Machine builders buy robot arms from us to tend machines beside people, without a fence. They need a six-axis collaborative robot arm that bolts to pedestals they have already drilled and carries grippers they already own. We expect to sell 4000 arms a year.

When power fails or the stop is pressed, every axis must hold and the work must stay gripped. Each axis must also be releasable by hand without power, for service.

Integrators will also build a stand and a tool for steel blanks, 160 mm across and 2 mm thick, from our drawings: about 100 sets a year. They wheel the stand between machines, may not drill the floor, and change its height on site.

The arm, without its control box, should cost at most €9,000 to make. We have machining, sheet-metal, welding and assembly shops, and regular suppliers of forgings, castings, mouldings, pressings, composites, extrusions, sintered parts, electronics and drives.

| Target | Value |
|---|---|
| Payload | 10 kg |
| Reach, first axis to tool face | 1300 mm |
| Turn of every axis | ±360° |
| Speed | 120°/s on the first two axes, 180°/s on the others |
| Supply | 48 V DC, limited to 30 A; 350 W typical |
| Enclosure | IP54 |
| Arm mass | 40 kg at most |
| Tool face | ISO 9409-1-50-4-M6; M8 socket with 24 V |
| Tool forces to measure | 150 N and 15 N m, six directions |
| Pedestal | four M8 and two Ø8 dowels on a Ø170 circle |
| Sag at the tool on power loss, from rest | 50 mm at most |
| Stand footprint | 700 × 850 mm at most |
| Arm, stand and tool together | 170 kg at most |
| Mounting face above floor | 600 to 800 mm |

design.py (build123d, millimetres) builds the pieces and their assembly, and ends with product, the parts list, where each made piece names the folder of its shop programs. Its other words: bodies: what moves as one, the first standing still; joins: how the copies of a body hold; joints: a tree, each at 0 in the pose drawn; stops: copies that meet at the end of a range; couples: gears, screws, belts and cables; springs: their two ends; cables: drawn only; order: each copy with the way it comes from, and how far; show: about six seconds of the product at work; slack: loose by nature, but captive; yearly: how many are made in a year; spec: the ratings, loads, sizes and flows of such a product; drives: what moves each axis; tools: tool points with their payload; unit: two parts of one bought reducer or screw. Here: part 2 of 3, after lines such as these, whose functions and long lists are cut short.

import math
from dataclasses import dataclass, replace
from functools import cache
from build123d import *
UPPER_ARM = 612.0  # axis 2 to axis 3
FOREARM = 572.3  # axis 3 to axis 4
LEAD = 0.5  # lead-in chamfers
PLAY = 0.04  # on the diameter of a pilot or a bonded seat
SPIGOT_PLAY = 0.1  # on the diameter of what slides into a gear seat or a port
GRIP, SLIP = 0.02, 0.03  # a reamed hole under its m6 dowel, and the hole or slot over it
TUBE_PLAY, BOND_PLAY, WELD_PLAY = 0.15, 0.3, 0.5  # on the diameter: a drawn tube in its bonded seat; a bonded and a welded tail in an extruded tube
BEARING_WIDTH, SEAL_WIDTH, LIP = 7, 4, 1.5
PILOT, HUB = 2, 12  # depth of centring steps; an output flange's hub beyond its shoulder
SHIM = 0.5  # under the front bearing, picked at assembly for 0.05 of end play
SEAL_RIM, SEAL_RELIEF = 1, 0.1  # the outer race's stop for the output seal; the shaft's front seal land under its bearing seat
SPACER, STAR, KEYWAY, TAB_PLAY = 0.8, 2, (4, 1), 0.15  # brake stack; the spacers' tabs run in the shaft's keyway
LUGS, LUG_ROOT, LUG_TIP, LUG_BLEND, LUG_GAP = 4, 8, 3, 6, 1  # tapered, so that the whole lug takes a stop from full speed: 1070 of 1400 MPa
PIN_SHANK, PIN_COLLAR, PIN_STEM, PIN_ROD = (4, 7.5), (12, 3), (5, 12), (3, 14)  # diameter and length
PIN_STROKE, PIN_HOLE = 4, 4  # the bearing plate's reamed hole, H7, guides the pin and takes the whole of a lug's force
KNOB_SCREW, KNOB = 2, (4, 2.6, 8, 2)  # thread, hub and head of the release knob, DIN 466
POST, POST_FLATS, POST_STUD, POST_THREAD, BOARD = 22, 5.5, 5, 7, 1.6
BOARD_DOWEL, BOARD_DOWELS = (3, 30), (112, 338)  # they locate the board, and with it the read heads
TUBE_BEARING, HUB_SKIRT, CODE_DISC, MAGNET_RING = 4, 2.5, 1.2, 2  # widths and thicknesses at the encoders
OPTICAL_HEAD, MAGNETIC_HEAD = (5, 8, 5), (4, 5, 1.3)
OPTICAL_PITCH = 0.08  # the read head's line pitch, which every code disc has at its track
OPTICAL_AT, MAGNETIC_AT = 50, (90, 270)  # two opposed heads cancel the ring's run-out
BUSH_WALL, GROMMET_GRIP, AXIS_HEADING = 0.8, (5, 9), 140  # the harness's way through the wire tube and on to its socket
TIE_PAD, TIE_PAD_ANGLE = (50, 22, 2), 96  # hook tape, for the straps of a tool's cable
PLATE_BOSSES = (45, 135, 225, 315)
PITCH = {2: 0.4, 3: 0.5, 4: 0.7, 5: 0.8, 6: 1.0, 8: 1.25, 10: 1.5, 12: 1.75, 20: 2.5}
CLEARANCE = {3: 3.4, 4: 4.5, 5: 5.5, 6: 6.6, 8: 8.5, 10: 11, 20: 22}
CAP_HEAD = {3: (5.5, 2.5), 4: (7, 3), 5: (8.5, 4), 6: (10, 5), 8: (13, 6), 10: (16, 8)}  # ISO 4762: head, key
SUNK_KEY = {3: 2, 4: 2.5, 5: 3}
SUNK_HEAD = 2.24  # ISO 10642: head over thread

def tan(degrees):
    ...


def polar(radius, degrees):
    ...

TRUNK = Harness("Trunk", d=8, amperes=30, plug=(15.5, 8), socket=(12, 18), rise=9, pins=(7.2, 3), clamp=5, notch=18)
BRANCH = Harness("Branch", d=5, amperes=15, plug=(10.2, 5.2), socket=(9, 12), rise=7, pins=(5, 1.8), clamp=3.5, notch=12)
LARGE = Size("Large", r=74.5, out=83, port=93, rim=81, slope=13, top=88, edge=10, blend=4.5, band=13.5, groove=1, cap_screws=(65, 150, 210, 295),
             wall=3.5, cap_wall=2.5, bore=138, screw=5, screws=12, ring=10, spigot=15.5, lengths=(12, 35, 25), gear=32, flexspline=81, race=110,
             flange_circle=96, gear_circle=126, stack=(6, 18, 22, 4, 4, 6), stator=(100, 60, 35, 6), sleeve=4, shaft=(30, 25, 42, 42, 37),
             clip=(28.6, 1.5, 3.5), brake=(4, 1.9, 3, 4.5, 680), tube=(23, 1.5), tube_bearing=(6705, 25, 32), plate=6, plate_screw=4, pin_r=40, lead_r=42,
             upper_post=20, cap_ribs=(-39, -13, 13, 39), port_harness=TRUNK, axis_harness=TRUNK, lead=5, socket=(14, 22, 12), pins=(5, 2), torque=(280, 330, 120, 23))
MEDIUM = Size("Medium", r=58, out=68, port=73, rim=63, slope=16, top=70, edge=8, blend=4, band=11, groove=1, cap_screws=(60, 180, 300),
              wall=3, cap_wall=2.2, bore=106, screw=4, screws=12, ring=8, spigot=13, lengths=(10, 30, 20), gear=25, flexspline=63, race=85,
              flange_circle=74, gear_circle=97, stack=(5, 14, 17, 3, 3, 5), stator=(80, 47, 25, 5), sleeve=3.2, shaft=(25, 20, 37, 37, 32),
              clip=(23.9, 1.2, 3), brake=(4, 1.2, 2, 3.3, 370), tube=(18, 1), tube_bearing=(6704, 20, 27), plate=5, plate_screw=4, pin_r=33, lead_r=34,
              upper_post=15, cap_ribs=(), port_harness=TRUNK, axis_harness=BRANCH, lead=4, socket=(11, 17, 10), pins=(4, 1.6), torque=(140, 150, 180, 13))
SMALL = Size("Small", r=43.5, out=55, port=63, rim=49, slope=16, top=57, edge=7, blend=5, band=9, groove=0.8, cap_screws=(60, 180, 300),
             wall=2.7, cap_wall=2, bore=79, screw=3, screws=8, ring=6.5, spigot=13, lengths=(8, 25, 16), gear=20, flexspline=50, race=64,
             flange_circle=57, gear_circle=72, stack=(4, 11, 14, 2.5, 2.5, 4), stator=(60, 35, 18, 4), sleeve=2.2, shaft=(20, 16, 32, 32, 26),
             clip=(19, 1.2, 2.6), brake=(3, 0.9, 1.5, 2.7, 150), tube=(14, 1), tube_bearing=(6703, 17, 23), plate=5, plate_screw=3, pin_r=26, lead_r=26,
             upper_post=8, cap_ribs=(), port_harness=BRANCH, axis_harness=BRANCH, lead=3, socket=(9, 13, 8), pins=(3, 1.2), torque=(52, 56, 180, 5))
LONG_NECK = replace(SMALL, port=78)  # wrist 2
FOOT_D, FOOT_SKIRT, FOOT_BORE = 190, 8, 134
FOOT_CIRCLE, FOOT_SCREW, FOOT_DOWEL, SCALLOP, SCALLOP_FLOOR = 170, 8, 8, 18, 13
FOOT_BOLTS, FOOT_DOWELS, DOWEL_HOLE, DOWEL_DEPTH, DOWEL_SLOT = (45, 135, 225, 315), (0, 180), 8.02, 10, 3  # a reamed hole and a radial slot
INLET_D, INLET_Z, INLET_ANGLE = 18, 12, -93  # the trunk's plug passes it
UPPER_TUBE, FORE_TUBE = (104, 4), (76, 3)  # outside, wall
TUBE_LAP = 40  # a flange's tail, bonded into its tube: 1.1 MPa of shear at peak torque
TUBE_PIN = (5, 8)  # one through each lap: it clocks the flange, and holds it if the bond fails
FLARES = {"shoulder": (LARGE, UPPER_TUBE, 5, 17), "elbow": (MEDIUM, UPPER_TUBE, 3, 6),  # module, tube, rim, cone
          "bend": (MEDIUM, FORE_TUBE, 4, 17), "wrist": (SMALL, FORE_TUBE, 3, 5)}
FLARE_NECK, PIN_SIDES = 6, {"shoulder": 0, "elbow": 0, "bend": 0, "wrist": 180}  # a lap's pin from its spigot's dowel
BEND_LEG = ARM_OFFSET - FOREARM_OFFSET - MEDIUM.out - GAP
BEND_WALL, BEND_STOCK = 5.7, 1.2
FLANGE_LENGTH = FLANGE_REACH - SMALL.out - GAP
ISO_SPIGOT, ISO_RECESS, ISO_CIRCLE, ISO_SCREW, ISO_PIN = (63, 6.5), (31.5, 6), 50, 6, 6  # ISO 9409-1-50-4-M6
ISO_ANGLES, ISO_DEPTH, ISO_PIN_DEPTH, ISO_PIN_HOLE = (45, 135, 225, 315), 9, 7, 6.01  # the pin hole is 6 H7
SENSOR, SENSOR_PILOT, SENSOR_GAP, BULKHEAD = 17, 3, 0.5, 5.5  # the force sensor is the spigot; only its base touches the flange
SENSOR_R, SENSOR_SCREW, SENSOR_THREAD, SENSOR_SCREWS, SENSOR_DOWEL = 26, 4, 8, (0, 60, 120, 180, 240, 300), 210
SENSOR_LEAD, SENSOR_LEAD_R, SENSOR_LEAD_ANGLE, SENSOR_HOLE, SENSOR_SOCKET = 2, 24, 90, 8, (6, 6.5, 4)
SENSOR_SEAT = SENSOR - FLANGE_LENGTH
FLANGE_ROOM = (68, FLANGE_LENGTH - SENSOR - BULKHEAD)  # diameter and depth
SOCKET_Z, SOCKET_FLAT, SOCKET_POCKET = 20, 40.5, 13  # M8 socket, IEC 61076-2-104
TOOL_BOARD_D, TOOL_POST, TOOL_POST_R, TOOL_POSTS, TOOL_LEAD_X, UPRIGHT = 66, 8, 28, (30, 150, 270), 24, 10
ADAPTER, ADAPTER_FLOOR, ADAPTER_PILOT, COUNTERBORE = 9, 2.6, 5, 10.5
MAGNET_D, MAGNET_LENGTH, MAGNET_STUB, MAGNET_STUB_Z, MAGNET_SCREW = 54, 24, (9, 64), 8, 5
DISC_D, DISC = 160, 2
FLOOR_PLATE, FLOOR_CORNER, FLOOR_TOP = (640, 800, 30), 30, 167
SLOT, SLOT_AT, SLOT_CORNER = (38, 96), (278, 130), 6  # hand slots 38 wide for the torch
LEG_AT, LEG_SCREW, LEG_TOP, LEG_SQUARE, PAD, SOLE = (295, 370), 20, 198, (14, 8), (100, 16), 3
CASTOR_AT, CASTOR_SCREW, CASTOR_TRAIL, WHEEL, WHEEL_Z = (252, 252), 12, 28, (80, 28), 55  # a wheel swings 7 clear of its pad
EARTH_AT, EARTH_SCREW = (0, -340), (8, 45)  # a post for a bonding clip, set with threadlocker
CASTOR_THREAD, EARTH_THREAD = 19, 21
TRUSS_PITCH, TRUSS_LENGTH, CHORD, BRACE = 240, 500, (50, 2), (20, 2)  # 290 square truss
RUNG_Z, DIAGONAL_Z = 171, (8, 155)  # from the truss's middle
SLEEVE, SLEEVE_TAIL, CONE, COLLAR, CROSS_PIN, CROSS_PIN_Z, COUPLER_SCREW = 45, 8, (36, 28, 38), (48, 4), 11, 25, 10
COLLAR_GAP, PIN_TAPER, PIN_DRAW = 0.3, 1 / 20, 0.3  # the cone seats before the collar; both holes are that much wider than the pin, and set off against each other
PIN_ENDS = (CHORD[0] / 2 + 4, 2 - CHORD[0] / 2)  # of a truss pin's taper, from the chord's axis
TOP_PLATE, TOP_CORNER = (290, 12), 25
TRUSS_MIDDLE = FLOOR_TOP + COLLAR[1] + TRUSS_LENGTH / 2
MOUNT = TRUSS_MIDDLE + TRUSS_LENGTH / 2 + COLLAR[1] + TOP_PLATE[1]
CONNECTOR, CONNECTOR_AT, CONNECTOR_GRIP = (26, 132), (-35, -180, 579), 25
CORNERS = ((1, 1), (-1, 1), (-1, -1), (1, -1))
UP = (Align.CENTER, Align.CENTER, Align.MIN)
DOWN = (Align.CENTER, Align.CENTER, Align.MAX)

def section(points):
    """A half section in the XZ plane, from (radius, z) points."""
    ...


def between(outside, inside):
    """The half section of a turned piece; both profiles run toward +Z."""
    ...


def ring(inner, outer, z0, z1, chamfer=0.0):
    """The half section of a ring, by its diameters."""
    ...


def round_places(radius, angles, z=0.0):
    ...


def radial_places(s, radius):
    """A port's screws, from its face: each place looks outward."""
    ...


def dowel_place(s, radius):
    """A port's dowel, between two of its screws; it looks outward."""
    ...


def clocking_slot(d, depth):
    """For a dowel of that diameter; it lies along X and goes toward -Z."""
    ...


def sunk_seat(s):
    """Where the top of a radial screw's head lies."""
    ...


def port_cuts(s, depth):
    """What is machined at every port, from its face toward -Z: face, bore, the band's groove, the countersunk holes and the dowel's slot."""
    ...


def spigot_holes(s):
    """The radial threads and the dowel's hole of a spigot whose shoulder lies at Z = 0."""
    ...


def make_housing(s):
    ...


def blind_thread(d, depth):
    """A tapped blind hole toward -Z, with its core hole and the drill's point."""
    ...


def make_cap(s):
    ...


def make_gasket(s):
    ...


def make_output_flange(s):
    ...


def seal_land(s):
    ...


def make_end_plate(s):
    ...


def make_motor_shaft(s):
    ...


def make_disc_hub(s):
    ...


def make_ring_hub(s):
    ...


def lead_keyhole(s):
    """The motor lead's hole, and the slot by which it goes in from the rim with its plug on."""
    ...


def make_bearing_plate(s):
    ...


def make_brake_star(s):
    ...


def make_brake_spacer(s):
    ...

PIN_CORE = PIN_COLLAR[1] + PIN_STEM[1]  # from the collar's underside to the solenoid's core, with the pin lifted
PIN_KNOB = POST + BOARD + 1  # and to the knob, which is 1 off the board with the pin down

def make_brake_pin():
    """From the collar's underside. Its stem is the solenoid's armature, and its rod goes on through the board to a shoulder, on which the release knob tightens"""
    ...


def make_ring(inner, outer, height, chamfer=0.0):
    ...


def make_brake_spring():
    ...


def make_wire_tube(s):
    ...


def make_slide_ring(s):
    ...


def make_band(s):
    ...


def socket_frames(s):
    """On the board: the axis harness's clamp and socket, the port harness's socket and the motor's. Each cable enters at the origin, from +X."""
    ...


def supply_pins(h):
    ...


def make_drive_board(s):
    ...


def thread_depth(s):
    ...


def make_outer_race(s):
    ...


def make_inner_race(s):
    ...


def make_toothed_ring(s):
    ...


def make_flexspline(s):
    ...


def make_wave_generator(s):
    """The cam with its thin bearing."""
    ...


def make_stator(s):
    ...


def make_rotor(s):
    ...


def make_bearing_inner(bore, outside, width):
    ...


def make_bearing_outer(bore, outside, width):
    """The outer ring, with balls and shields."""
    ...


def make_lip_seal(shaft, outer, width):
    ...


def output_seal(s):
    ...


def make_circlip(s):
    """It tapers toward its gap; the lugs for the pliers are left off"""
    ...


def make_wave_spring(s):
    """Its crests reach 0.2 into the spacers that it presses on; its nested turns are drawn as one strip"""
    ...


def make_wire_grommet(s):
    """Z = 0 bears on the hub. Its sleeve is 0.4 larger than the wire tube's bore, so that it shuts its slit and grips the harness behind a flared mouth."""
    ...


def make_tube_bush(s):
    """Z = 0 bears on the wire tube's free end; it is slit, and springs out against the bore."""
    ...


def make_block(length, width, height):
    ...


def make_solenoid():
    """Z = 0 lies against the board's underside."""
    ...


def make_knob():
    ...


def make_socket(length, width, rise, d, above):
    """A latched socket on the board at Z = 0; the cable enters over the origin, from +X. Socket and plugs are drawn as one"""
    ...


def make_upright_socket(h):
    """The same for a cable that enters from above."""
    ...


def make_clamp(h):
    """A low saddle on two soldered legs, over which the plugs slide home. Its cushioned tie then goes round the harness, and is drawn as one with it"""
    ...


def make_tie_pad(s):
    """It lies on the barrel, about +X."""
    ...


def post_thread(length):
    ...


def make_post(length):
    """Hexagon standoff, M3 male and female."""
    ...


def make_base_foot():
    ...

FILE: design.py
def flare_length(kind):
    return FLARES[kind][2] + FLARES[kind][3] + FLARE_NECK


def tube_flange_profile(kind):
    """Z = 0 bears on the port's face."""
    s, (d, wall), rim, cone = FLARES[kind]
    b, end, tail = (s.bore - SPIGOT_PLAY) / 2, flare_length(kind), (d - BOND_PLAY) / 2 - wall
    room = s.bore / 2 - s.ring
    outside = [(b - LEAD, -s.spigot), (b, LEAD - s.spigot), (b, 0), (s.neck, 0), (s.neck, rim), (d / 2, rim + cone), (d / 2, end), (tail, end),
               (tail, end + TUBE_LAP - 1), (tail - 1, end + TUBE_LAP)]
    if room < tail - 1.5:
        return outside, [(room, -s.spigot), (room, end + TUBE_LAP)]
    return outside, [(room, -s.spigot), (room, rim - 2), (tail - 3, rim + cone - 2), (tail - 3, end + TUBE_LAP)]


def lap_pin(kind):
    """Where the pin of that flange's lap comes out of the tube, in the flange's frame; it looks outward."""
    return Rot(0, 0, PIN_SIDES[kind]) * Pos(FLARES[kind][1][0] / 2, 0, flare_length(kind) + TUBE_LAP / 2) * Rot(0, 90, 0)


def make_tube_flange(kind):
    with BuildPart() as part:
        revolve(between(*tube_flange_profile(kind)), Axis.Z)
        add(spigot_holes(FLARES[kind][0]), mode=Mode.SUBTRACT)
        with Locations(lap_pin(kind)):
            Cylinder((TUBE_PIN[0] + SLIP) / 2, 2 * TUBE_PIN[1], align=DOWN, mode=Mode.SUBTRACT)
    return part.part


UPPER_TUBE_LENGTH = UPPER_ARM - LARGE.port - MEDIUM.port - flare_length("shoulder") - flare_length("elbow")
FORE_TUBE_LENGTH = FOREARM - BEND_LEG - SMALL.port - flare_length("bend") - flare_length("wrist")


def tube_pins(tube, length):
    """An arm tube's two pin holes, which lie in one line."""
    return [Pos(tube[0] / 2, 0, z) * Rot(0, 90, 0) for z in (TUBE_LAP / 2, length - TUBE_LAP / 2)]


def make_arm_tube(tube, length):
    with BuildPart() as part:
        revolve(ring(tube[0] - 2 * tube[1], tube[0], 0, length), Axis.Z)
        with Locations(*tube_pins(tube, length)):
            Cylinder((TUBE_PIN[0] - GRIP) / 2, 2 * TUBE_PIN[1], mode=Mode.SUBTRACT)
    return part.part


def make_upper_tube():
    return make_arm_tube(UPPER_TUBE, UPPER_TUBE_LENGTH)


def make_forearm_tube():
    return make_arm_tube(FORE_TUBE, FORE_TUBE_LENGTH)


BEND_PORTS = (Pos(0, 0, BEND_LEG), Pos(BEND_LEG, 0, 0) * Rot(0, 90, 0))
BEND_RADIUS = BEND_LEG - MEDIUM.band


def bend_body(radius, beyond):
    """A quarter turn from the +Z port to the +X port, which runs on beyond their faces."""
    straight = BEND_LEG - BEND_RADIUS + beyond
    with BuildPart() as part:
        with BuildSketch(Plane((0, 0, BEND_RADIUS), x_dir=(1, 0, 0), z_dir=(0, 0, 1))):
            Circle(radius)
        revolve(axis=Axis((BEND_RADIUS, 0, BEND_RADIUS), (0, -1, 0)), revolution_arc=90)
        with Locations(Pos(0, 0, BEND_RADIUS), Pos(BEND_RADIUS, 0, 0) * Rot(0, -90, 0) * Rot(180, 0, 0)):
            Cylinder(radius, straight, align=UP)
    return part.part


def make_elbow_bend():
    with BuildPart() as part:
        add(bend_body(MEDIUM.neck, BEND_STOCK))
        add(bend_body(MEDIUM.neck - BEND_WALL, 5), mode=Mode.SUBTRACT)
        with Locations(*BEND_PORTS):
            add(port_cuts(MEDIUM, MEDIUM.spigot + 0.5), mode=Mode.SUBTRACT)
    return part.part


def tool_flange_profile():
    """Z = 0 bears on wrist 3's output; the tool lies toward -Z."""
    s, end, pilot, room = SMALL, ISO_SPIGOT[1] - FLANGE_LENGTH, (ISO_SPIGOT[0] + PLAY) / 2, FLANGE_ROOM[0] / 2
    g, b, mouth, step = s.neck - s.groove, s.bore / 2, pilot + SENSOR_GAP, SENSOR_SEAT - SENSOR_PILOT
    outside = [(s.r - 2, end), (s.r, end + 2), (s.r, -s.band), (g, -s.band), (g, 0)]
    inside = [(mouth + LEAD, end), (mouth, end + LEAD), (mouth, step - SENSOR_GAP), (pilot, step), (pilot, SENSOR_SEAT), (0, SENSOR_SEAT), (0, -FLANGE_ROOM[1]), (room, -FLANGE_ROOM[1]),
              (room, -s.spigot - 0.5), (b, -s.spigot - 0.5), (b, -LEAD), (b + LEAD, 0)]
    return outside, inside


TOOL_FACE = Pos(0, 0, -FLANGE_LENGTH) * Rot(180, 0, 0)
TOOL_SOCKET = Pos(SOCKET_FLAT, 0, -SOCKET_Z) * Rot(0, 90, 0)
UPRIGHT_FRAME = Pos(BRANCH.socket[0] / 2, 0)  # of the harness's pins on the tool board
SENSOR_FRAME = Rot(0, 0, SENSOR_LEAD_ANGLE) * Pos(SENSOR_LEAD_R - 3.2 * SENSOR_LEAD, 0)  # the sensor's socket on the tool board
SENSOR_NOTCH = (*polar(SENSOR_LEAD_R - 1, SENSOR_LEAD_ANGLE), SENSOR_HOLE, SENSOR_LEAD_ANGLE)


def bulkhead_holes():
    """Places and diameter of the holes for the sensor's screws, dowel and lead, and of the threads for the board's posts"""
    return [(round_places(r, angles, -FLANGE_ROOM[1]), d) for r, angles, d in (
        (SENSOR_R, SENSOR_SCREWS, CLEARANCE[SENSOR_SCREW]), (SENSOR_R, [SENSOR_DOWEL], SMALL.dowel[0] - GRIP), (SENSOR_LEAD_R, [SENSOR_LEAD_ANGLE], SENSOR_HOLE), (TOOL_POST_R, TOOL_POSTS, 3))]


def make_tool_flange():
    with BuildPart() as part:
        revolve(between(*tool_flange_profile()), Axis.Z)
        add(port_cuts(SMALL, SMALL.spigot + 0.5), mode=Mode.SUBTRACT)
        with Locations(TOOL_SOCKET):
            Box(SOCKET_POCKET, 40, 5, align=UP, mode=Mode.SUBTRACT)
            Cylinder(8 / 2, 8, align=DOWN, mode=Mode.SUBTRACT)
        for places, d in bulkhead_holes():
            with Locations(*places):
                Cylinder(d / 2, BULKHEAD, align=DOWN, mode=Mode.SUBTRACT)
    return part.part


def make_force_sensor():
    """In the tool flange's frame. Its face is to ISO 9409-1-50-4-M6; the flexure and gauges between face and base aren't drawn"""
    face, r, recess = -FLANGE_LENGTH, ISO_SPIGOT[0] / 2, ISO_RECESS[0] / 2
    with BuildPart() as part:
        revolve(section([(0, face + ISO_RECESS[1]), (recess, face + ISO_RECESS[1]), (recess, face + LEAD), (recess + LEAD, face), (r - LEAD, face), (r, face + LEAD),
                         (r, SENSOR_SEAT - LEAD), (r - LEAD, SENSOR_SEAT), (0, SENSOR_SEAT)]), Axis.Z)
        for places, d, depth in (([TOOL_FACE * p for p in round_places(ISO_CIRCLE / 2, ISO_ANGLES)], ISO_SCREW, ISO_DEPTH), ([TOOL_FACE * Pos(ISO_CIRCLE / 2, 0)], ISO_PIN_HOLE, ISO_PIN_DEPTH),
                                 (round_places(SENSOR_R, SENSOR_SCREWS, SENSOR_SEAT), SENSOR_SCREW, SENSOR_THREAD)):
            with Locations(*places):
                Cylinder(d / 2, depth, align=DOWN, mode=Mode.SUBTRACT)
        with Locations(Rot(0, 0, SENSOR_DOWEL) * Pos(SENSOR_R, 0, SENSOR_SEAT)):
            add(clocking_slot(SMALL.dowel[0], SMALL.dowel[1] / 2), mode=Mode.SUBTRACT)
    return part.part


def make_tool_board():
    x, y, width, heading = SENSOR_NOTCH
    with BuildPart() as part:
        with BuildSketch():
            Circle(TOOL_BOARD_D / 2)
            with Locations(Pos(x, y) * Rot(0, 0, heading) * Pos(10, 0)):
                SlotCenterToCenter(20, width, mode=Mode.SUBTRACT)
            with Locations(*round_places(TOOL_POST_R, TOOL_POSTS)):
                Circle(3.2 / 2, mode=Mode.SUBTRACT)
            with Locations(*[UPRIGHT_FRAME * Pos(*pin) for pin in supply_pins(BRANCH)]):
                Circle(BRANCH.pins[1] / 2, mode=Mode.SUBTRACT)
        extrude(amount=BOARD)
    return part.part


def adapter_profile():
    """Z = 0 bears on the ISO 9409-1-50-4-M6 face."""
    pilot, rim = (ISO_RECESS[0] - SPIGOT_PLAY) / 2, ISO_SPIGOT[0] / 2
    outside = [(pilot - LEAD, -ADAPTER_PILOT), (pilot, LEAD - ADAPTER_PILOT), (pilot, 0), (rim, 0), (rim, ADAPTER - LEAD), (rim - LEAD, ADAPTER)]
    return outside, [(0, -ADAPTER_PILOT), (0, ADAPTER)]


def make_tool_adapter():
    with BuildPart() as part:
        revolve(between(*adapter_profile()), Axis.Z)
        with Locations(*round_places(ISO_CIRCLE / 2, ISO_ANGLES, ADAPTER)):
            CounterBoreHole(CLEARANCE[ISO_SCREW] / 2, COUNTERBORE / 2, ADAPTER - ADAPTER_FLOOR)
        with Locations((ISO_CIRCLE / 2, 0, ADAPTER)):
            Hole((ISO_PIN - GRIP) / 2)
        with Locations((0, 0, ADAPTER)):
            Hole(MAGNET_SCREW / 2)
    return part.part


def make_holding_magnet():
    with BuildPart() as part:
        Cylinder(MAGNET_D / 2, MAGNET_LENGTH, align=UP)
        chamfer(part.edges().filter_by(GeomType.CIRCLE), 0.8)
        revolve(ring(24, 44, MAGNET_LENGTH - 0.5, MAGNET_LENGTH), Axis.Z, mode=Mode.SUBTRACT)
        with Locations(Pos(0, 0, MAGNET_STUB_Z) * Rot(0, 90, 0)):
            Cylinder(MAGNET_STUB[0] / 2, MAGNET_STUB[1], align=UP)
        with Locations((0, 0, MAGNET_LENGTH)):
            CounterBoreHole(CLEARANCE[MAGNET_SCREW] / 2, 5, 7)
    return part.part


def make_disc():
    with BuildPart() as part:
        Cylinder(DISC_D / 2, DISC, align=UP)
    return part.part


def make_tool_socket():
    """M8 panel socket, eight pins; its thread points to -Z."""
    with BuildPart() as part:
        Cylinder(4, 6, align=DOWN)
        with BuildSketch():
            RegularPolygon(5, 6, major_radius=False)
        extrude(amount=2.5)
        Cylinder(4, 9, align=UP)
    return part.part


def make_tool_plug():
    """Angled M8 plug; the lead leaves toward -Y."""
    with BuildPart() as part:
        Cylinder(5, 16, align=UP)
        Cylinder(4, 6, align=UP, mode=Mode.SUBTRACT)
        with Locations(Pos(0, 0, 11.5) * Rot(90, 0, 0)):
            Cylinder(4, 16, align=UP)
    return part.part


def make_inlet_bush():
    """Strain relief, moulded on the lead; its flange bears on the foot, and its barb springs out behind the wall."""
    c, d, wall = TRUNK.d / 2, INLET_D / 2 + 0.2, (FOOT_D - FOOT_BORE) / 2 + 0.6
    with BuildPart() as part:
        revolve(section([(c, -wall - 10), (c + 1, -wall - 10), (d + 0.7, -wall - 1), (d + 0.7, -wall), (d, -wall), (d, 0), (d + 1.5, 0), (d + 1.5, 3), (d - 2.5, 4), (c + 1, 12), (c, 12)]), Axis.Z)
    return part.part


def make_connector():
    """The in-line plug and coupling between the arm's lead and the controller's cable, from its top."""
    r, length = CONNECTOR[0] / 2, CONNECTOR[1]
    steps = [(r - 4, 0), (r - 2, 3), (r - 2, 14), (r - 1, 16), (r - 1, 48), (r, 49), (r, 84), (r - 1, 85), (r - 1, length - 16), (r - 2, length - 14), (r - 2, length - 3), (r - 4, length)]
    with BuildPart() as part:
        revolve(section([(0, 0), *[(a, -z) for a, z in steps], (0, -length)]), Axis.Z)
        with Locations(Pos(0, 0, 0), Pos(0, 0, -length) * Rot(180, 0, 0)):
            Cylinder(TRUNK.d / 2, CONNECTOR_GRIP, align=DOWN, mode=Mode.SUBTRACT)
    return part.part


# ================================================================ stand
def corner_places(at, z=0.0):
    return [Pos(i * at[0], j * at[1], z) for i, j in CORNERS]


CHORD_AT = (TRUSS_PITCH / 2, TRUSS_PITCH / 2)


def make_floor_plate():
    length, width, thickness = FLOOR_PLATE
    with BuildPart() as part:
        with BuildSketch():
            RectangleRounded(length, width, FLOOR_CORNER)
            with Locations(*corner_places(SLOT_AT)):
                RectangleRounded(*SLOT, SLOT_CORNER, mode=Mode.SUBTRACT)
            with Locations(*corner_places(LEG_AT)):
                Circle(CLEARANCE[LEG_SCREW] / 2, mode=Mode.SUBTRACT)
            with Locations(*corner_places(CHORD_AT)):
                Circle(CLEARANCE[COUPLER_SCREW] / 2, mode=Mode.SUBTRACT)
        extrude(amount=thickness)
        with Locations(*[p * Rot(180, 0, 0) for p in corner_places(CASTOR_AT)]):
            add(blind_thread(CASTOR_SCREW, CASTOR_THREAD), mode=Mode.SUBTRACT)
        with Locations((*EARTH_AT, thickness)):
            add(blind_thread(EARTH_SCREW[0], EARTH_THREAD), mode=Mode.SUBTRACT)
    return part.part


def make_top_plate():
    with BuildPart() as part:
        with BuildSketch():
            RectangleRounded(TOP_PLATE[0], TOP_PLATE[0], TOP_CORNER)
            with Locations(*corner_places(CHORD_AT)):
                Circle(CLEARANCE[COUPLER_SCREW] / 2, mode=Mode.SUBTRACT)
            with Locations(*round_places(FOOT_CIRCLE / 2, FOOT_BOLTS)):
                Circle(FOOT_SCREW / 2, mode=Mode.SUBTRACT)
            with Locations(*round_places(FOOT_CIRCLE / 2, FOOT_DOWELS)):
                Circle((FOOT_DOWEL - GRIP) / 2, mode=Mode.SUBTRACT)
        extrude(amount=TOP_PLATE[1])
    return part.part


CHORD_LENGTH = TRUSS_LENGTH - 2 * SLEEVE


def make_chord():
    return make_ring(CHORD[0] - 2 * CHORD[1], CHORD[0], CHORD_LENGTH)


def sleeve_profile():
    """Z = 0 is the truss's end."""
    r, tail, end = CHORD[0] / 2, (CHORD[0] - WELD_PLAY) / 2 - CHORD[1], SLEEVE + SLEEVE_TAIL
    outside = [(r - LEAD, 0), (r, LEAD), (r, SLEEVE - 1), (r - 1, SLEEVE), (tail, SLEEVE), (tail, end - 1), (tail - 1, end)]
    return outside, [(CONE[0] / 2, 0), (CONE[1] / 2, CONE[2]), (CONE[1] / 2, end)]


def taper_hole(side):
    """The cross hole of a sleeve (side 1) or a coupler (side -1): its frame, which looks toward the pin's thick end, and its diameter there."""
    return Pos(0, 0, CROSS_PIN_Z + side * PIN_DRAW / 2) * Rot(0, 90, 0), CROSS_PIN + PIN_DRAW


def cut_taper(side):
    frame, d = taper_hole(side)
    with BuildPart() as part:
        with Locations(frame):
            Cone((d - PIN_TAPER * CHORD[0]) / 2, (d + PIN_TAPER * CHORD[0]) / 2, 2 * CHORD[0])
    return part.part


def make_coupler_sleeve():
    with BuildPart() as part:
        revolve(between(*sleeve_profile()), Axis.Z)
        add(cut_taper(1), mode=Mode.SUBTRACT)
    return part.part


def coupler_profile():
    r, core = COLLAR[0] / 2, (COUPLER_SCREW - PITCH[COUPLER_SCREW]) / 2
    cone = [((CONE[0] - (CONE[0] - CONE[1]) * z / CONE[2]) / 2, z) for z in (-COLLAR_GAP, CONE[2] - 1)]
    outside = [(r - LEAD, -COLLAR[1]), (r, LEAD - COLLAR[1]), (r, -COLLAR_GAP), *cone, (CONE[1] / 2 - 1, CONE[2])]
    return outside, [(core, -COLLAR[1]), (core, CONE[2])]


COUPLER_THREAD = 19


def make_half_coupler():
    with BuildPart() as part:
        revolve(between(*coupler_profile()), Axis.Z)
        with Locations((0, 0, -COLLAR[1])):
            Cylinder(COUPLER_SCREW / 2, COUPLER_THREAD, align=UP, mode=Mode.SUBTRACT)
        add(cut_taper(-1), mode=Mode.SUBTRACT)
    return part.part


DIAGONAL_ANGLE = math.degrees(math.atan2(DIAGONAL_Z[1] - DIAGONAL_Z[0], TRUSS_PITCH))


def make_brace(angle):
    """A tube along X, coped to two chords that lean by the angle."""
    span = TRUSS_PITCH / math.cos(math.radians(angle))
    with BuildPart() as part:
        with BuildSketch(Plane.YZ):
            Circle(BRACE[0] / 2)
            Circle(BRACE[0] / 2 - BRACE[1], mode=Mode.SUBTRACT)
        extrude(amount=span / 2 - 12, both=True)
        with Locations(*[Pos(way * span / 2, 0) * Rot(0, angle, 0) * Rot(0, 0, 90) for way in (1, -1)]):
            Cylinder(CHORD[0] / 2 + 0.1, 150, mode=Mode.SUBTRACT)
    return part.part


def make_rung():
    return make_brace(0)


def make_diagonal():
    return make_brace(DIAGONAL_ANGLE)


def make_truss_pin():
    """Z = 0 is the chord's axis. Its nut pulls the taper in, which wedges between the two holes and draws the cone home."""
    (thick, top), (thin, end) = (((CROSS_PIN + PIN_TAPER * z) / 2, z) for z in PIN_ENDS)
    with BuildPart() as part:
        revolve(section([(0, top), (thick - 1, top), (thick - PIN_TAPER / 2, top - 1), (thin, end), (4, end), (4, end - 14), (3.3, end - 15), (0, end - 15)]), Axis.Z)
    return part.part


def make_pad():
    r, h = PAD[0] / 2, PAD[1]
    with BuildPart() as part:
        revolve(section([(0, SOLE), (r, SOLE), (r, 7), (r - 3, 9), (22, h - 2), (16, h), (0, h)]), Axis.Z)
    return part.part


def make_sole():
    with BuildPart() as part:
        Cylinder(PAD[0] / 2 - 1, SOLE, align=UP)
    return part.part


def make_spindle():
    flats, height = LEG_SQUARE
    with BuildPart() as part:
        with Locations((0, 0, PAD[1])):
            Cylinder(LEG_SCREW / 2, LEG_TOP - height - PAD[1], align=UP)
        with BuildSketch(Plane.XY.offset(LEG_TOP)):
            RectangleRounded(flats, flats, 1.5)
        extrude(amount=-height)
    return part.part


CASTOR_HEIGHT = FLOOR_TOP - FLOOR_PLATE[2] - WHEEL_Z


def make_castor_stem():
    """Z = 0 bears on the floor plate"""
    with BuildPart() as part:
        revolve(section([(0, 15), (CASTOR_SCREW / 2, 15), (CASTOR_SCREW / 2, 0), (26, 0), (26, -10), (8, -10), (8, -18.2), (16, -18.2), (16, -22), (0, -22)]), Axis.Z)
    return part.part


def make_castor_fork():
    inner = WHEEL[1] / 2 + 0.3
    with BuildPart() as part:
        with BuildSketch(Plane.XZ):
            Polygon((-24, -10.1), (-24, -30), (CASTOR_TRAIL - 12, -CASTOR_HEIGHT - 8), (CASTOR_TRAIL + 11, -CASTOR_HEIGHT - 8), (CASTOR_TRAIL + 11, -40), (24, -10.1), align=None)
        extrude(amount=inner + 6, both=True)
        with Locations((0, 0, -24)):
            Box(120, 2 * inner, 120, align=DOWN, mode=Mode.SUBTRACT)
        revolve(ring(16.2, 60, -18.1, -10.1), Axis.Z)
        revolve(section([(0, -10), (8.1, -10), (8.1, -18.1), (17, -18.1), (17, -25), (0, -25)]), Axis.Z, mode=Mode.SUBTRACT)
        with Locations(Pos(CASTOR_TRAIL, 0, -CASTOR_HEIGHT) * Rot(90, 0, 0)):
            Cylinder(5, 2 * inner + 18)
    return part.part


def make_castor_wheel():
    with BuildPart() as part:
        revolve(ring(10.1, WHEEL[0], -WHEEL[1] / 2, WHEEL[1] / 2), Axis.Z)
        fillet(part.edges().filter_by(GeomType.CIRCLE).sort_by(SortBy.RADIUS)[-2:], 5)
        for z in (-WHEEL[1] / 2, WHEEL[1] / 2 - 4):
            revolve(ring(26, WHEEL[0] - 20, z, z + 4), Axis.Z, mode=Mode.SUBTRACT)
    return part.part


# ================================================================ standard parts
def make_screw(kind, d, length):
    """ISO 4762, ISO 10642 or ISO 7380."""
    r, c = d / 2, 0.6 * PITCH[d]
    if kind == "ISO4762":
        head, key = CAP_HEAD[d]
        top, crown, deep = d, [(head / 2, 0), (head / 2, 0.9 * d), (0.45 * head, d)], 0.55 * d
    elif kind == "ISO7380":
        key, top, deep = 2, 1.65, 1.1
        crown = [(2.85, 0), (2.85, 0.25), (2.6, 0.7), (2.0, 1.25), (1.3, top)]
    else:
        key, top, deep = SUNK_KEY[d], 0, 0.44 * d
        crown = [(SUNK_HEAD * r, 0)]
    neck = (r, r - SUNK_HEAD * r) if kind == "ISO10642" else (r, 0)
    with BuildPart() as part:
        revolve(section([(0, -length), (r - c, -length), (r, c - length), neck, *crown, (0, top)]), Axis.Z)
        with BuildSketch(Plane.XY.offset(top)):
            RegularPolygon(key / 2, 6, major_radius=False)
        extrude(amount=-deep, mode=Mode.SUBTRACT)
    return part.part


def make_nut(d, flats, height):
    corner = flats / 2 / math.cos(math.radians(30))
    fall = (corner + 0.1 - flats / 2) * tan(35)
    with BuildPart() as part:
        with BuildSketch():
            RegularPolygon(corner, 6)
        extrude(amount=height)
        revolve(section([(d / 2, 0), (flats / 2 - 0.2, 0), (corner + 0.1, fall), (corner + 0.1, height - fall), (flats / 2 - 0.2, height), (d / 2, height)]), Axis.Z, mode=Mode.INTERSECT)
    return part.part


def make_lock_nut():
    with BuildPart() as part:
        add(make_nut(8, 13, 6.8))
        revolve(section([(4, 6.8), (6.1, 6.8), (6.1, 8.2), (5.2, 9.2), (4, 9.2)]), Axis.Z)
    return part.part


def make_dowel(d, length):
    with BuildPart() as part:
        Cylinder(d / 2, length, align=UP)
        chamfer(part.edges().filter_by(GeomType.CIRCLE), d / 10)
    return part.part


# ================================================================ parts list
PIECES, MAKERS, PLACES, BODIES, JOINS = {}, {}, {}, {"stand": []}, []
GREY, BLUE, SILVER, STEEL, BLACK = "#6b6b69 paint", "#8fb0cc plastic", "aluminium", "steel", "black paint"


def made(name, material, finish, maker, *sizes, **more):
    PIECES[name] = {"folder": name.lower().replace(" ", "_"), "material": material, "finish": finish, **more}
    MAKERS[name] = (maker, sizes)


def bought(name, sold_as, maker, *sizes, **more):
    PIECES[name] = {"bought": sold_as, **more}
    MAKERS[name] = (maker, sizes)


def thread(male, d, start, end, pitch=None):
    return {"male": male, "d": d, "pitch": pitch or PITCH[d], "from": list(start), "to": list(end)}


def tapped_circle(s, circle, angles, z0, z1):
    return [thread(False, s.screw, (*polar(circle / 2, a), z0), (*polar(circle / 2, a), z1)) for a in angles]


def screw(kind, d, length):
    name = f"{dict(ISO4762='Cap', ISO10642='Countersunk', ISO7380='Button')[kind]} screw M{d}x{length}"
    bought(name, f"{kind} M{d}x{length}", make_screw, kind, d, length, finish="blackened steel" if d == COUPLER_SCREW else "zinc steel")
    return name


def post(length):
    name = f"Post {length}"
    bought(name, f"hexagon standoff M3x{length}, male and female", make_post, length, material="brass", finish="nickel",
           threads=[thread(True, 3, (0, 0, 0), (0, 0, -POST_STUD)), thread(False, 3, (0, 0, length), (0, 0, length - post_thread(length)))])
    return name


def dowel(d, length):
    name = f"Dowel {d}x{length}"
    bought(name, f"ISO2338 {d}x{length}", make_dowel, d, length)
    return name


GRAMS = {"Large": (810, 720, 540, 230, 420, 1250, 470), "Medium": (360, 315, 245, 115, 190, 600, 195), "Small": (160, 120, 95, 58, 88, 250, 70)}
# Gear units and their output seals are the gear maker's housingless build for this arm, slimmer than its catalogue's
for s in (LARGE, MEDIUM, SMALL):
    n, (d, _, outside, seal, front_seal), h = s.name, s.shaft, s.axis_harness
    outer, inner, toothed, flex, wave, stator, rotor = GRAMS[n]
    gear = f"strain wave gear unit size {s.gear}, 100:1, hat type, hollow, with crossed roller output bearing"
    motor = f"frameless motor {s.stator[0]} x {s.stator[2]}, 48 V, {s.torque[3]} A peak"
    bearing = f"ball bearing 6806, {d}x{outside}x{BEARING_WIDTH}" if d == 30 else f"BEARING {6800 + d // 5}"
    tube_bearing = "shielded ball bearing {}, {}x{}x{}".format(*s.tube_bearing, TUBE_BEARING)
    made(f"{n} housing", "aluminium A380", GREY, make_housing, s)
    made(f"{n} cap", "PP", BLUE, make_cap, s)
    made(f"{n} gasket", "foam", "black rubber", make_gasket, s)
    made(f"{n} output flange", "aluminium 6061-T6", SILVER, make_output_flange, s)
    made(f"{n} end plate", "aluminium 6061-T6", SILVER, make_end_plate, s)
    made(f"{n} motor shaft", "alloy steel 42CrMo4", "blackened steel", make_motor_shaft, s)
    made(f"{n} bearing plate", "aluminium 6061-T6", SILVER, make_bearing_plate, s)
    made(f"{n} brake star", "alloy steel 42CrMo4", "blackened steel", make_brake_star, s)
    made(f"{n} brake spacer", "spring steel", STEEL, make_brake_spacer, s)
    made(f"{n} disc hub", "aluminium 6061-T6", SILVER, make_disc_hub, s)
    made(f"{n} ring hub", "aluminium 6061-T6", SILVER, make_ring_hub, s)
    made(f"{n} wire tube", "stainless steel 304", "stainless steel", make_wire_tube, s)
    made(f"{n} slide ring", "acetal (POM)", "#c8c8c8 plastic", make_slide_ring, s)
    made(f"{n} band", "rubber EPDM", "black rubber", make_band, s)
    made(f"{n} drive board", "FR4", "green", make_drive_board, s)
    bought(f"{n} outer race", gear, make_outer_race, s, material=STEEL, finish=STEEL, grams=outer,
           threads=tapped_circle(s, s.gear_circle, s.gear_angles, s.z_brim, s.z_brim - thread_depth(s)))
    bought(f"{n} inner race", gear, make_inner_race, s, material=STEEL, finish=STEEL, grams=inner,
           threads=tapped_circle(s, s.flange_circle, s.flange_angles, s.z_race, s.z_race + thread_depth(s)))
    bought(f"{n} toothed ring", gear, make_toothed_ring, s, material=STEEL, finish="blackened steel", grams=toothed)
    bought(f"{n} flexspline", gear, make_flexspline, s, material=STEEL, finish=STEEL, grams=flex)
    bought(f"{n} wave generator", gear, make_wave_generator, s, material=STEEL, finish=STEEL, grams=wave)
    bought(f"{n} stator", motor, make_stator, s, material=STEEL, finish="copper", grams=stator)
    bought(f"{n} rotor", motor, make_rotor, s, material=STEEL, finish="nickel", grams=rotor)
    bought(f"{n} bearing inner", bearing, make_bearing_inner, d, outside, BEARING_WIDTH, material=STEEL, finish=STEEL)
    bought(f"{n} bearing outer", bearing, make_bearing_outer, d, outside, BEARING_WIDTH, material=STEEL, finish=STEEL)
    bought(f"{n} tube bearing inner", tube_bearing, make_bearing_inner, *s.tube_bearing[1:], TUBE_BEARING, material=STEEL, finish=STEEL)
    bought(f"{n} tube bearing outer", tube_bearing, make_bearing_outer, *s.tube_bearing[1:], TUBE_BEARING, material=STEEL, finish=STEEL)
    bought(f"{n} front seal", f"lip seal {d}x{front_seal}x{SEAL_WIDTH} NBR", make_lip_seal, d - SEAL_RELIEF, front_seal, SEAL_WIDTH, material="rubber NBR", finish="black rubber")
    bought(f"{n} shaft seal", f"lip seal {seal_land(s)}x{seal}x{SEAL_WIDTH} NBR", make_lip_seal, seal_land(s), seal, SEAL_WIDTH, material="rubber NBR", finish="black rubber")
    bought(f"{n} output seal", "lip seal {}x{}x{} NBR, from the gear's maker".format(*output_seal(s)), make_lip_seal, *output_seal(s), material="rubber NBR", finish="black rubber")
    bought(f"{n} circlip", f"external circlip {d}x{s.clip[1]}, to DIN 471", make_circlip, s, material="spring steel", finish="blackened steel", flexible=True)
    bought(f"{n} bearing shim", f"shim ring {outside - 3}x{outside}x{SHIM}", make_ring, outside - 3, outside - 0.1, SHIM, material=STEEL, finish=STEEL)
    bought(f"{n} wave spring", f"nested wave spring {d}x{d + 8}, free height {s.brake[3]}, {s.brake[4]} N at {s.brake[2]}", make_wave_spring, s, material="spring steel", finish=STEEL, flexible=True)
    bought(f"{n} wire grommet", f"slit push-in grommet for a {s.tube_bore:g} mm bore and a {h.d} mm cable", make_wire_grommet, s, material="rubber", finish="black rubber")
    bought(f"{n} tube bush", f"slit PTFE edge bush for a {s.tube_bore:g} mm bore", make_tube_bush, s, material="PTFE", finish="white plastic", flexible=True)
    bought(f"{n} lead grommet", f"slit sleeve grommet for a {s.lead} mm cable", make_ring, s.lead, lead_keyhole(s)[0] + 0.2, s.plate + PILOT, material="rubber", finish="black rubber")
    bought(f"{n} code disc", f"optical encoder code disc {2 * s.disc_r}, {s.disc_lines} lines", make_ring, s.magnet_d, 2 * s.disc_r, CODE_DISC, material="aluminium", finish="chrome")
    bought(f"{n} magnet ring", f"absolute encoder magnet ring {s.magnet_d}, 19 bits", make_ring, s.tube_bearing[1], s.magnet_d, MAGNET_RING, material=STEEL, finish="blackened steel")
    bought(f"{n} socket", f"latched board socket with the motor's keyed plug, 60 V {s.torque[3] + 5} A", make_socket, *s.socket[:2], s.socket[2] / 2, s.lead, s.socket[2] / 2,
           material="PA6", finish="white plastic", grams=s.socket[0] - 6)
for s in (LARGE, SMALL):
    bought(f"{s.name} tie pad", "self-adhesive hook tape {} x {}".format(*TIE_PAD), make_tie_pad, s, material="fabric", finish="black rubber", grams=1)
PLUGS = "board socket with two keyed plugs: supply {} x {}, 60 V {} A ({} A peak); signals, 4 pins, 60 V 2 A"
for h in (TRUNK, BRANCH):
    bought(f"{h.name} socket", "latched " + PLUGS.format(*h.plug, h.amperes, 2 * h.amperes), make_socket, *h.socket, h.rise, h.d, h.plug[1] / 2 + 0.5, material="PA6", finish="white plastic", grams=h.d)
    bought(f"{h.name} clamp", f"cable clamp for a {h.d} mm bundle: low saddle with solder legs, and a cushioned tie", make_clamp, h, material="PA6", finish="black plastic", grams=1)
bought("Upright socket", "upright " + PLUGS.format(*BRANCH.plug, BRANCH.amperes, 2 * BRANCH.amperes), make_upright_socket, BRANCH, material="PA6", finish="white plastic", grams=5)
bought("Sensor socket", "latched board socket with its keyed plug, 4 pins, 1 A", make_socket, *SENSOR_SOCKET[:2], SENSOR_SOCKET[2] / 2, SENSOR_LEAD, SENSOR_SOCKET[2] / 2,
       material="PA6", finish="white plastic", grams=0.5)

made("Long housing", "aluminium A380", GREY, make_housing, LONG_NECK)
made("Brake spring", "spring steel", STEEL, make_brake_spring)
SOLENOID_UNIT = "pull solenoid for board mounting, 12 V 2 W held, 48 V for 0.1 s to pull in, 4 mm stroke, with a hardened locking pin and a through rod as its floating plunger"
bought("Solenoid", SOLENOID_UNIT, make_solenoid, material=STEEL, finish="zinc steel", grams=12)
bought("Brake pin", SOLENOID_UNIT, make_brake_pin, material=STEEL, finish="blackened steel", grams=6, threads=[thread(True, KNOB_SCREW, (0, 0, PIN_CORE + PIN_ROD[1]), (0, 0, PIN_KNOB))])
bought("Release knob", f"DIN466 M{KNOB_SCREW}", make_knob)
bought("Optical head", f"reflective encoder read head for a line pitch of {OPTICAL_PITCH} mm, 3.3 V", make_block, *OPTICAL_HEAD, material="PC", finish="black plastic", grams=1)
bought("Magnetic head", "magnetic absolute encoder read head, 3.3 V", make_block, *MAGNETIC_HEAD, material="PC", finish="black plastic", grams=0.2)
made("Base foot", "aluminium 6061-T6", SILVER, make_base_foot)
made("Shoulder flange", "aluminium 6061-T6", SILVER, make_tube_flange, "shoulder")
made("Elbow flange", "aluminium 6061-T6", SILVER, make_tube_flange, "elbow")
made("Bend flange", "aluminium 6061-T6", SILVER, make_tube_flange, "bend")
made("Wrist flange", "aluminium 6061-T6", SILVER, make_tube_flange, "wrist")
made("Upper tube", "aluminium 6063-T6", SILVER, make_upper_tube)
made("Forearm tube", "aluminium 6063-T6", SILVER, make_forearm_tube)
made("Elbow bend", "aluminium A356", GREY, make_elbow_bend)
made("Tool flange", "aluminium 6061-T6", SILVER, make_tool_flange)
made("Tool board", "FR4", "green", make_tool_board)
made("Tool adapter", "aluminium 6061-T6", "#2a7fb0 paint", make_tool_adapter)
bought("Disc", "steel blank 160 x 2, the work", make_disc, material=STEEL, finish="zinc steel", prop=True)
bought("Force sensor", "six-axis force and torque sensor 63 x 17, 200 N and 20 N m, tenfold overload, IP65, 3.3 V, tool face to ISO 9409-1-50-4-M6", make_force_sensor,
       material="aluminium", finish=SILVER, grams=160,
       threads=[*[thread(False, ISO_SCREW, (*polar(ISO_CIRCLE / 2, a), -FLANGE_LENGTH), (*polar(ISO_CIRCLE / 2, a), ISO_DEPTH - FLANGE_LENGTH)) for a in ISO_ANGLES],
                *[thread(False, SENSOR_SCREW, (*polar(SENSOR_R, a), SENSOR_SEAT), (*polar(SENSOR_R, a), SENSOR_SEAT - SENSOR_THREAD)) for a in SENSOR_SCREWS]])
bought("Holding magnet", "permanent holding magnet 54 x 24, 400 N without current, with a release coil of 24 V 6 W", make_holding_magnet, material=STEEL, finish="#2a7fb0 paint", grams=350)
bought("Tool socket", "M8 panel socket, 8 pins, IEC 61076-2-104", make_tool_socket, material="brass", finish="nickel", grams=5,
       threads=[thread(True, 8, (0, 0, 0), (0, 0, -6), 1), thread(True, 8, (0, 0, 2.5), (0, 0, 9), 1)])
bought("Tool plug", "M8 angled plug with a coupling nut, 8 pins", make_tool_plug, material="PA6", finish="black plastic", grams=6, threads=[thread(False, 8, (0, 0, 0), (0, 0, 6), 1)])
bought("Inlet bush", "barbed strain relief grommet, moulded on an 8 mm cable", make_inlet_bush, material="rubber", finish="black rubber")
bought("Connector", "M23 in-line power and data plug with its coupling, 60 V 30 A", make_connector, material="zinc", finish="#55575a paint", grams=190)
made("Floor plate", "mild steel S235", "#5c5f63 paint", make_floor_plate)
made("Top plate", "aluminium 6061-T6", SILVER, make_top_plate)
made("Chord", "aluminium 6061-T6", BLACK, make_chord)
made("Coupler sleeve", "aluminium 6061-T6", BLACK, make_coupler_sleeve)
made("Rung", "aluminium 6061-T6", BLACK, make_rung)
made("Diagonal", "aluminium 6061-T6", BLACK, make_diagonal)
made("Half coupler", "free-cutting steel 11SMnPb30", "blackened steel", make_half_coupler)
bought("Truss pin", "truss coupler pin, taper 1:20, with an M8 thread", make_truss_pin, material=STEEL, finish="blackened steel", threads=[thread(True, 8, (0, 0, PIN_ENDS[1]), (0, 0, PIN_ENDS[1] - 15))])
LEVELLING_FOOT = "levelling foot M20 x 180 with a 100 mm pad and a rubber sole"
bought("Pad", LEVELLING_FOOT, make_pad, material="cast iron", finish="#c9a826 paint", grams=450)
bought("Sole", LEVELLING_FOOT, make_sole, material="rubber NBR", finish="black rubber")
bought("Spindle", LEVELLING_FOOT, make_spindle, material=STEEL, finish="zinc steel", grams=400, threads=[thread(True, LEG_SCREW, (0, 0, LEG_TOP - LEG_SQUARE[1]), (0, 0, PAD[1] + 10))])
bought("Castor stem", "swivel castor 80 mm with an M12 stem", make_castor_stem, material=STEEL, finish="zinc steel", grams=120, threads=[thread(True, CASTOR_SCREW, (0, 0, 0), (0, 0, 15))])
bought("Castor fork", "swivel castor 80 mm with an M12 stem", make_castor_fork, material=STEEL, finish="zinc steel", grams=250)
bought("Castor wheel", "swivel castor 80 mm with an M12 stem", make_castor_wheel, material="PA6", finish="#a8a8a8 plastic", grams=130)
bought("Nut M20", "ISO4032 M20", make_nut, 20, 30, 18)
bought("Thin nut M20", "ISO4035 M20", make_nut, 20, 30, 10)
bought("Washer M20", "ISO7089 M20", make_ring, 21, 37, 3)
bought("Lock nut M8", "ISO7040 M8", make_lock_nut)
bought("Dowel 8", "ISO2338 8x20", make_dowel, FOOT_DOWEL, 20)
bought("Dowel 6", "ISO2338 6x14", make_dowel, ISO_PIN, 14)


# ================================================================ placing
def put(piece, place, body):
    PLACES.setdefault(piece, []).append(place)
    name = f"{piece}-{len(PLACES[piece])}"
    BODIES.setdefault(body, []).append(name)
    return name


def point(frame, x=0.0, y=0.0, z=0.0):
    return [round(v, 4) for v in (frame * Pos(x, y, z)).position]


def way(frame, x=0.0, y=0.0, z=1.0):
    return [round(v, 6) for v in ((frame * Pos(x, y, z)).position - frame.position).normalized()]


def step(names, frame, side=1, travel=60):
    """These come in along the frame's Z, from that side."""
    return {"put": [names] if isinstance(names, str) else names, "from": way(frame, z=side), "travel": travel}


def first(*names):
    return {"put": list(names)}


def group(name, *steps):
    return {"group": name, "steps": list(steps)}


def join(how, name, *others):
    JOINS.extend([name, other, how] for other in others)


BANDS, WORLD, OVER = [], Location(), Rot(180, 0, 0)


def fasten_port(s, face, body):
    """The radial screws and the band of the port with that face."""
    places = [face * p for p in radial_places(s, sunk_seat(s))]
    band = put(f"{s.name} band", face * Pos(0, 0, 0.1 - s.band), body)
    BANDS.append(band)
    return band, [step(put(screw("ISO10642", s.screw, s.lengths[0]), p, body), p, travel=25) for p in places]


def connect(s, face, body, holder):
    band, steps = fasten_port(s, face, body)
    join("press", band, holder)
    return steps


def clock(s, face, body, spigot):
    """Presses the dowel into the spigot that bears on that face."""
    place = face * dowel_place(s, s.neck - s.groove - LEAD - s.dowel[1])
    pin = put(dowel(*s.dowel), place, body)
    join("press", pin, spigot)
    return step(pin, place, travel=25)


class Module:
    """One joint: its housing stands at house, and its output at output."""

    def __init__(self, name, s, house, output, fixed, driven, housing=None):
        self.name, self.s, self.house, self.output, self.fixed, self.driven = name, s, house, output, fixed, driven
        rotor, plunger, n = f"{name} rotor", f"{name} brake pin", s.name
        at = lambda z: house * Pos(0, 0, z)
        part = lambda piece, place, body: put(f"{n} {piece}", place, body)
        screws = lambda sizes, places, body: [put(screw(*sizes), p, body) for p in places]

        self.housing = put(housing or f"{n} housing", house, fixed)
        self.stator, self.rotor = part("stator", house, fixed), part("rotor", at(s.z_stack), rotor)
        self.flexspline, self.ring, self.wave = part("flexspline", house, fixed), part("toothed ring", output, driven), part("wave generator", house, rotor)
        races = [part("outer race", house, fixed), part("inner race", output, driven)]
        shaft, flange, tube = part("motor shaft", house, rotor), part("output flange", output, driven), part("wire tube", output * Pos(0, 0, s.z_tube), driven)
        front = [part("bearing inner", at(s.z_gear - BEARING_WIDTH), rotor), part("bearing outer", at(s.z_gear - BEARING_WIDTH), driven)]
        rear = [part("bearing inner", at(s.z_bearing), rotor), part("bearing outer", at(s.z_bearing), fixed)]
        shim = part("bearing shim", output * Pos(0, 0, s.z_gear - BEARING_WIDTH - SHIM), driven)
        output_seal, front_seal = part("output seal", at(s.z_race + 0.5 - SEAL_RIM) * OVER, fixed), part("front seal", output * Pos(0, 0, s.z_front_seal) * OVER, driven)
        flange_dowel = put(dowel(*s.dowel), output * Pos(*s.flange_dowel, s.z_gear + s.dowel[0] - s.dowel[1]), driven)
        gear_dowel = put(dowel(*s.dowel), house * Pos(*s.gear_dowel, s.z_brim + LEAD), fixed)
        board_dowels = [put(dowel(*BOARD_DOWEL), house * p, fixed) for p in round_places(s.post_r, BOARD_DOWELS, s.z_sleeve)]
        end_plate, shaft_seal = part("end plate", house, fixed), part("shaft seal", at(s.z_end_plate), fixed)
        plate, lead_grommet = part("bearing plate", house, fixed), part("lead grommet", house * Pos(0, -s.lead_r, s.z_sleeve - PILOT), fixed)
        flange_screws = screws(("ISO4762", s.screw, s.lengths[1]), [output * p * Rot(180, 0, 0) for p in round_places(s.flange_circle / 2, s.flange_angles, s.z_mate)], driven)
        gear_screws = screws(("ISO4762", s.screw, s.lengths[2]), [house * p for p in round_places(s.gear_circle / 2, s.gear_angles, s.z_floor)], fixed)
        plate_screws = screws(("ISO4762", s.plate_screw, 2 * s.plate_screw + 4), [house * p for p in round_places(s.boss_r, PLATE_BOSSES, s.z_deck)], fixed)
        self.star = part("brake star", at(s.z_star) * Rot(0, 0, 180 / LUGS), f"{name} star")
        brake = [part(piece, at(z), rotor) for piece, z in (("circlip", s.z_deck - LIP), ("brake spacer", s.z_star - SPACER), ("brake spacer", s.z_star + STAR), ("wave spring", s.z_spring),
                                                            ("brake spacer", s.z_clip - SPACER), ("circlip", s.z_clip))]
        self.spacer = brake[2]
        disc_hub, disc = part("disc hub", house, rotor), part("code disc", at(s.z_disc), rotor)
        ring_hub, magnet = part("ring hub", output, driven), part("magnet ring", output * Pos(0, 0, s.z_magnet), driven)
        steady = [part("tube bearing inner", at(s.z_tube_bearing), driven), part("tube bearing outer", at(s.z_tube_bearing), rotor)]
        self.pin_place = house * Pos(0, s.pin_r, s.z_deck + PIN_STROKE)
        self.pin, self.spring = put("Brake pin", self.pin_place, plunger), put("Brake spring", self.pin_place * Pos(0, 0, PIN_COLLAR[1]), fixed)
        knob = put("Release knob", self.pin_place * Pos(0, 0, PIN_KNOB), plunger)
        self.solenoid, self.plate = put("Solenoid", house * Pos(0, s.pin_r, s.z_board), fixed), plate
        board = part("drive board", at(s.z_board), fixed)
        heads = [put(piece, house * Rot(0, 0, a) * Pos(r, 0, s.z_board), fixed) for piece, r, a in head_places(s)]
        self.mouths = [at(s.z_parts) * frame for frame in socket_frames(s)]
        sockets = [put(piece, mouth, fixed) for piece, mouth in zip(socket_names(s), self.mouths)]
        posts = [[put(post(length), house * p, fixed) for p in round_places(s.post_r, s.cap_screws, z)] for length, z in ((POST, s.z_deck), (s.upper_post, s.z_parts))]
        grommet, bush = part("wire grommet", output * Pos(0, 0, s.z_hub), driven), part("tube bush", output * Pos(0, 0, s.z_tube_top), driven)
        slide = part("slide ring", output * Pos(0, 0, s.z_mate), driven)
        gasket = part("gasket", house * Location(s.rim_plane) * Pos(-s.r * math.hypot(1, tan(s.slope)), 0), fixed)
        cap = part("cap", house, fixed)
        cap_screws = screws(("ISO7380", 3, min(8, s.upper_post - 2)), [house * p for p in round_places(s.post_r, s.cap_screws, s.z_boss + s.cap_wall)], fixed)

        join("glue", self.housing, self.stator, gasket)
        join("glue", shaft, self.rotor, disc_hub)
        join("glue", tube, flange, ring_hub)
        join("glue", disc_hub, disc, steady[1])  # hubs and outer rings: retaining compound that lets go with heat
        join("glue", ring_hub, magnet, steady[0])
        join("press", shaft, self.wave, front[0], rear[0])
        join("glue", front[1], flange)
        join("glue", rear[1], plate)
        join("press", plate, lead_grommet, *board_dowels)
        join("press", end_plate, shaft_seal, gear_dowel)
        join("press", flange, front_seal, flange_dowel)
        join("press", output_seal, self.housing)
        join("press", tube, grommet, bush)
        join("snap", shaft, brake[0], brake[-1])
        join("solder", board, self.solenoid, *heads, *sockets)

        self.port, self.mate = house * s.port_face, output * Pos(0, 0, s.z_mate)
        down, up = (lambda names, travel=60: step(names, house, 1, travel)), (lambda names, travel=60: step(names, house, -1, travel))
        self.build = group(
            f"{name} module",
            first(self.housing), up(self.stator, 2 * s.out),
            group(f"{name} gear", first(*races, self.ring, self.flexspline, self.wave), down(shaft, 2 * s.out), up(front),
                  group(f"{name} end plate", first(end_plate), up(shaft_seal), up(gear_dowel)), down(f"@{name} end plate", 2 * s.out), down(self.rotor, 2 * s.out), down(rear),
                  down(brake[0], s.out)),  # the lower circlip is spread before the bearing plate's lip stands round its groove
            up(f"@{name} gear", 2 * s.out), down(gear_screws, 2 * s.out),
            group(f"{name} plate", first(plate), down(board_dowels)), down(f"@{name} plate", s.out + 20), down(plate_screws, s.out), down(lead_grommet, s.out),
            up(output_seal),  # a sleeve presses it home against the outer race, while the bore is still open
            group(f"{name} flange", first(flange), down(front_seal), down(shim), down(flange_dowel)), up(f"@{name} flange"), up(flange_screws),
            *[down(piece, s.out) for piece in (brake[1], self.star, *brake[2:])],
            group(f"{name} code disc", first(disc_hub), down(disc)), down(f"@{name} code disc", s.out), down(tube, 3 * s.out),
            group(f"{name} magnet ring", first(ring_hub), down(magnet), up(steady)), down(f"@{name} magnet ring", s.out),
            down(self.pin, s.out), down(self.spring, s.out), down(posts[0], s.out),
            group(f"{name} board", first(board), down(sockets), up([self.solenoid, *heads])), down(f"@{name} board", s.out), down(posts[1], s.out), down(knob, s.out),
            down(bush, s.out), up(grommet), up(slide), clock(s, self.mate, driven, flange))
        self.close = [down(gasket), down(cap), down(cap_screws)]

    def to_axis_socket(self):
        """The harness's way from the grommet through the wire tube, clear of its bush and of the board's edge, and through the clamp."""
        s, h = self.s, self.s.axis_harness
        gripped = [waypoint(self.driven, self.output, (0, 0, s.z_hub + z), (0, 0, 1)) for z in GROMMET_GRIP]
        return [*gripped, *into_socket(self.fixed, self.mouths[0], h.rise, h.bend_r, h.clamp + 4)]

    def to_port_socket(self):
        """The harness's way from the port, up beside the stator, to the board."""
        s, h, r = self.s, self.s.port_harness, self.s.port_harness.bend_r
        rise = [waypoint(self.fixed, self.house, (s.riser_x + r - r * math.sin(a), 0, r - r * math.cos(a)), (-math.cos(a), 0, math.sin(a))) for a in ARC]
        return [*rise, *into_socket(self.fixed, self.mouths[2], h.rise, r)]

    def motor_lead(self):
        s = self.s
        start = waypoint(self.fixed, self.house, (0, -s.lead_r, s.z_stack_top + s.stator[3]), (0, 0, 1))
        return cable(s.lead, [start, *into_socket(self.fixed, self.mouths[3], s.socket[2] / 2, 3.2 * s.lead)], "#b03020 plastic")


ARC = (0, math.pi / 4, math.pi / 2)


def socket_names(s):
    """What stands at each of the socket frames."""
    return f"{s.axis_harness.name} clamp", f"{s.axis_harness.name} socket", f"{s.port_harness.name} socket", f"{s.name} socket"


def head_places(s):
    """Piece, radius and angle of the read heads under the board."""
    return [("Optical head", s.track_r, OPTICAL_AT), *[("Magnetic head", (s.magnet_d - MAGNETIC_HEAD[0]) / 2, a) for a in MAGNETIC_AT]]


def waypoint(body, frame, at, heading):
    return [body, point(frame, *at), way(frame, *heading)]


def into_socket(body, mouth, rise, r, depth=3):
    """A quarter turn from below the board into that mouth."""
    turn = [waypoint(body, mouth, (r * math.cos(a), 0, rise - r + r * math.sin(a)), (-math.sin(a), 0, math.cos(a))) for a in ARC]
    return [*turn, waypoint(body, mouth, (-depth, 0, rise), (-1, 0, 0))]


def back(points):
    return [[body, at, [-v for v in heading]] for body, at, heading in reversed(points)]


def cable(d, points, finish="black rubber"):
    return {"d": d, "finish": finish, "through": points}


# ---------------------------------------------------------------- the stand
UNDERSIDE = FLOOR_TOP - FLOOR_PLATE[2]
floor_plate = put("Floor plate", Pos(0, 0, UNDERSIDE), "stand")
legs = corner_places(LEG_AT)
feet = [[put(piece, p, "stand") for piece in ("Pad", "Sole", "Spindle")] for p in legs]
leg_nuts = [[put(piece, p * Pos(0, 0, z), "stand") for p in legs] for piece, z in (("Thin nut M20", UNDERSIDE - 10), ("Washer M20", FLOOR_TOP), ("Nut M20", FLOOR_TOP + 3))]
castor_places = [p * Rot(0, 0, a) for p, a in zip(corner_places(CASTOR_AT, UNDERSIDE), (0, 180, 150, 0))]
wheel_places = [p * Pos(CASTOR_TRAIL, 0, -CASTOR_HEIGHT) * Rot(90, 0, 0) for p in castor_places]
castors = [[put("Castor stem", p, "stand"), put("Castor fork", p, f"castor {k + 1}"), put("Castor wheel", w, f"wheel {k + 1}")] for k, (p, w) in enumerate(zip(castor_places, wheel_places))]
earth_screw = put(screw("ISO4762", *EARTH_SCREW), Pos(*EARTH_AT, FLOOR_TOP + EARTH_SCREW[1] - EARTH_THREAD + 2), "stand")

MIDDLE = Pos(0, 0, TRUSS_MIDDLE)
faces = [MIDDLE * Rot(0, 0, 90 * k) for k in range(4)]
chords = [put("Chord", f * Pos(CHORD_AT[0], -CHORD_AT[1], -CHORD_LENGTH / 2), "stand") for f in faces]
ends = [[f * Pos(CHORD_AT[0], -CHORD_AT[1]) * Rot(0, 0, -45) * turn * Pos(0, 0, -TRUSS_LENGTH / 2) for f in faces] for turn in (WORLD, OVER)]
sleeves = [[put("Coupler sleeve", p, "stand") for p in level] for level in ends]
couplers = [[put("Half coupler", p, "stand") for p in level] for level in ends]
coupler_screws = [[put(screw("ISO4762", COUPLER_SCREW, length), p * Pos(0, 0, -COLLAR[1] - plate) * OVER, "stand") for p in level]
                  for level, plate, length in zip(ends, (FLOOR_PLATE[2], TOP_PLATE[1]), (45, 25))]
pin_places = [[p * Pos(0, 0, CROSS_PIN_Z) * Rot(0, 90, 0) for p in level] for level in ends]
pinning = [[st for p in level for st in (step(put("Truss pin", p, "stand"), p, 1, 70),
                                         step(put("Lock nut M8", p * Pos(0, 0, -CHORD[0] / 2) * OVER, "stand"), p, -1, 20))] for level in pin_places]
DIAGONAL_MIDDLE = sum(DIAGONAL_Z) / 2
braces = [[put(piece, f * Pos(0, -CHORD_AT[1], z) * Rot(0, lean, 0) * Rot(180 * (lean > 0), 0, 0), "stand") for f in faces]
          for piece, z, lean in (("Rung", -RUNG_Z, 0), ("Diagonal", -DIAGONAL_MIDDLE, -DIAGONAL_ANGLE), ("Diagonal", DIAGONAL_MIDDLE, DIAGONAL_ANGLE), ("Rung", RUNG_Z, 0))]
for k, chord in enumerate(chords):  # TIG welds, left as welded: the arm's peak torques give 22 MPa beside a seam, where 115 remain
    join("weld", chord, *[level[k] for level in sleeves], *[level[j % 4] for level in braces for j in (k, k + 1)])
top_plate = put("Top plate", Pos(0, 0, MOUNT - TOP_PLATE[1]), "stand")
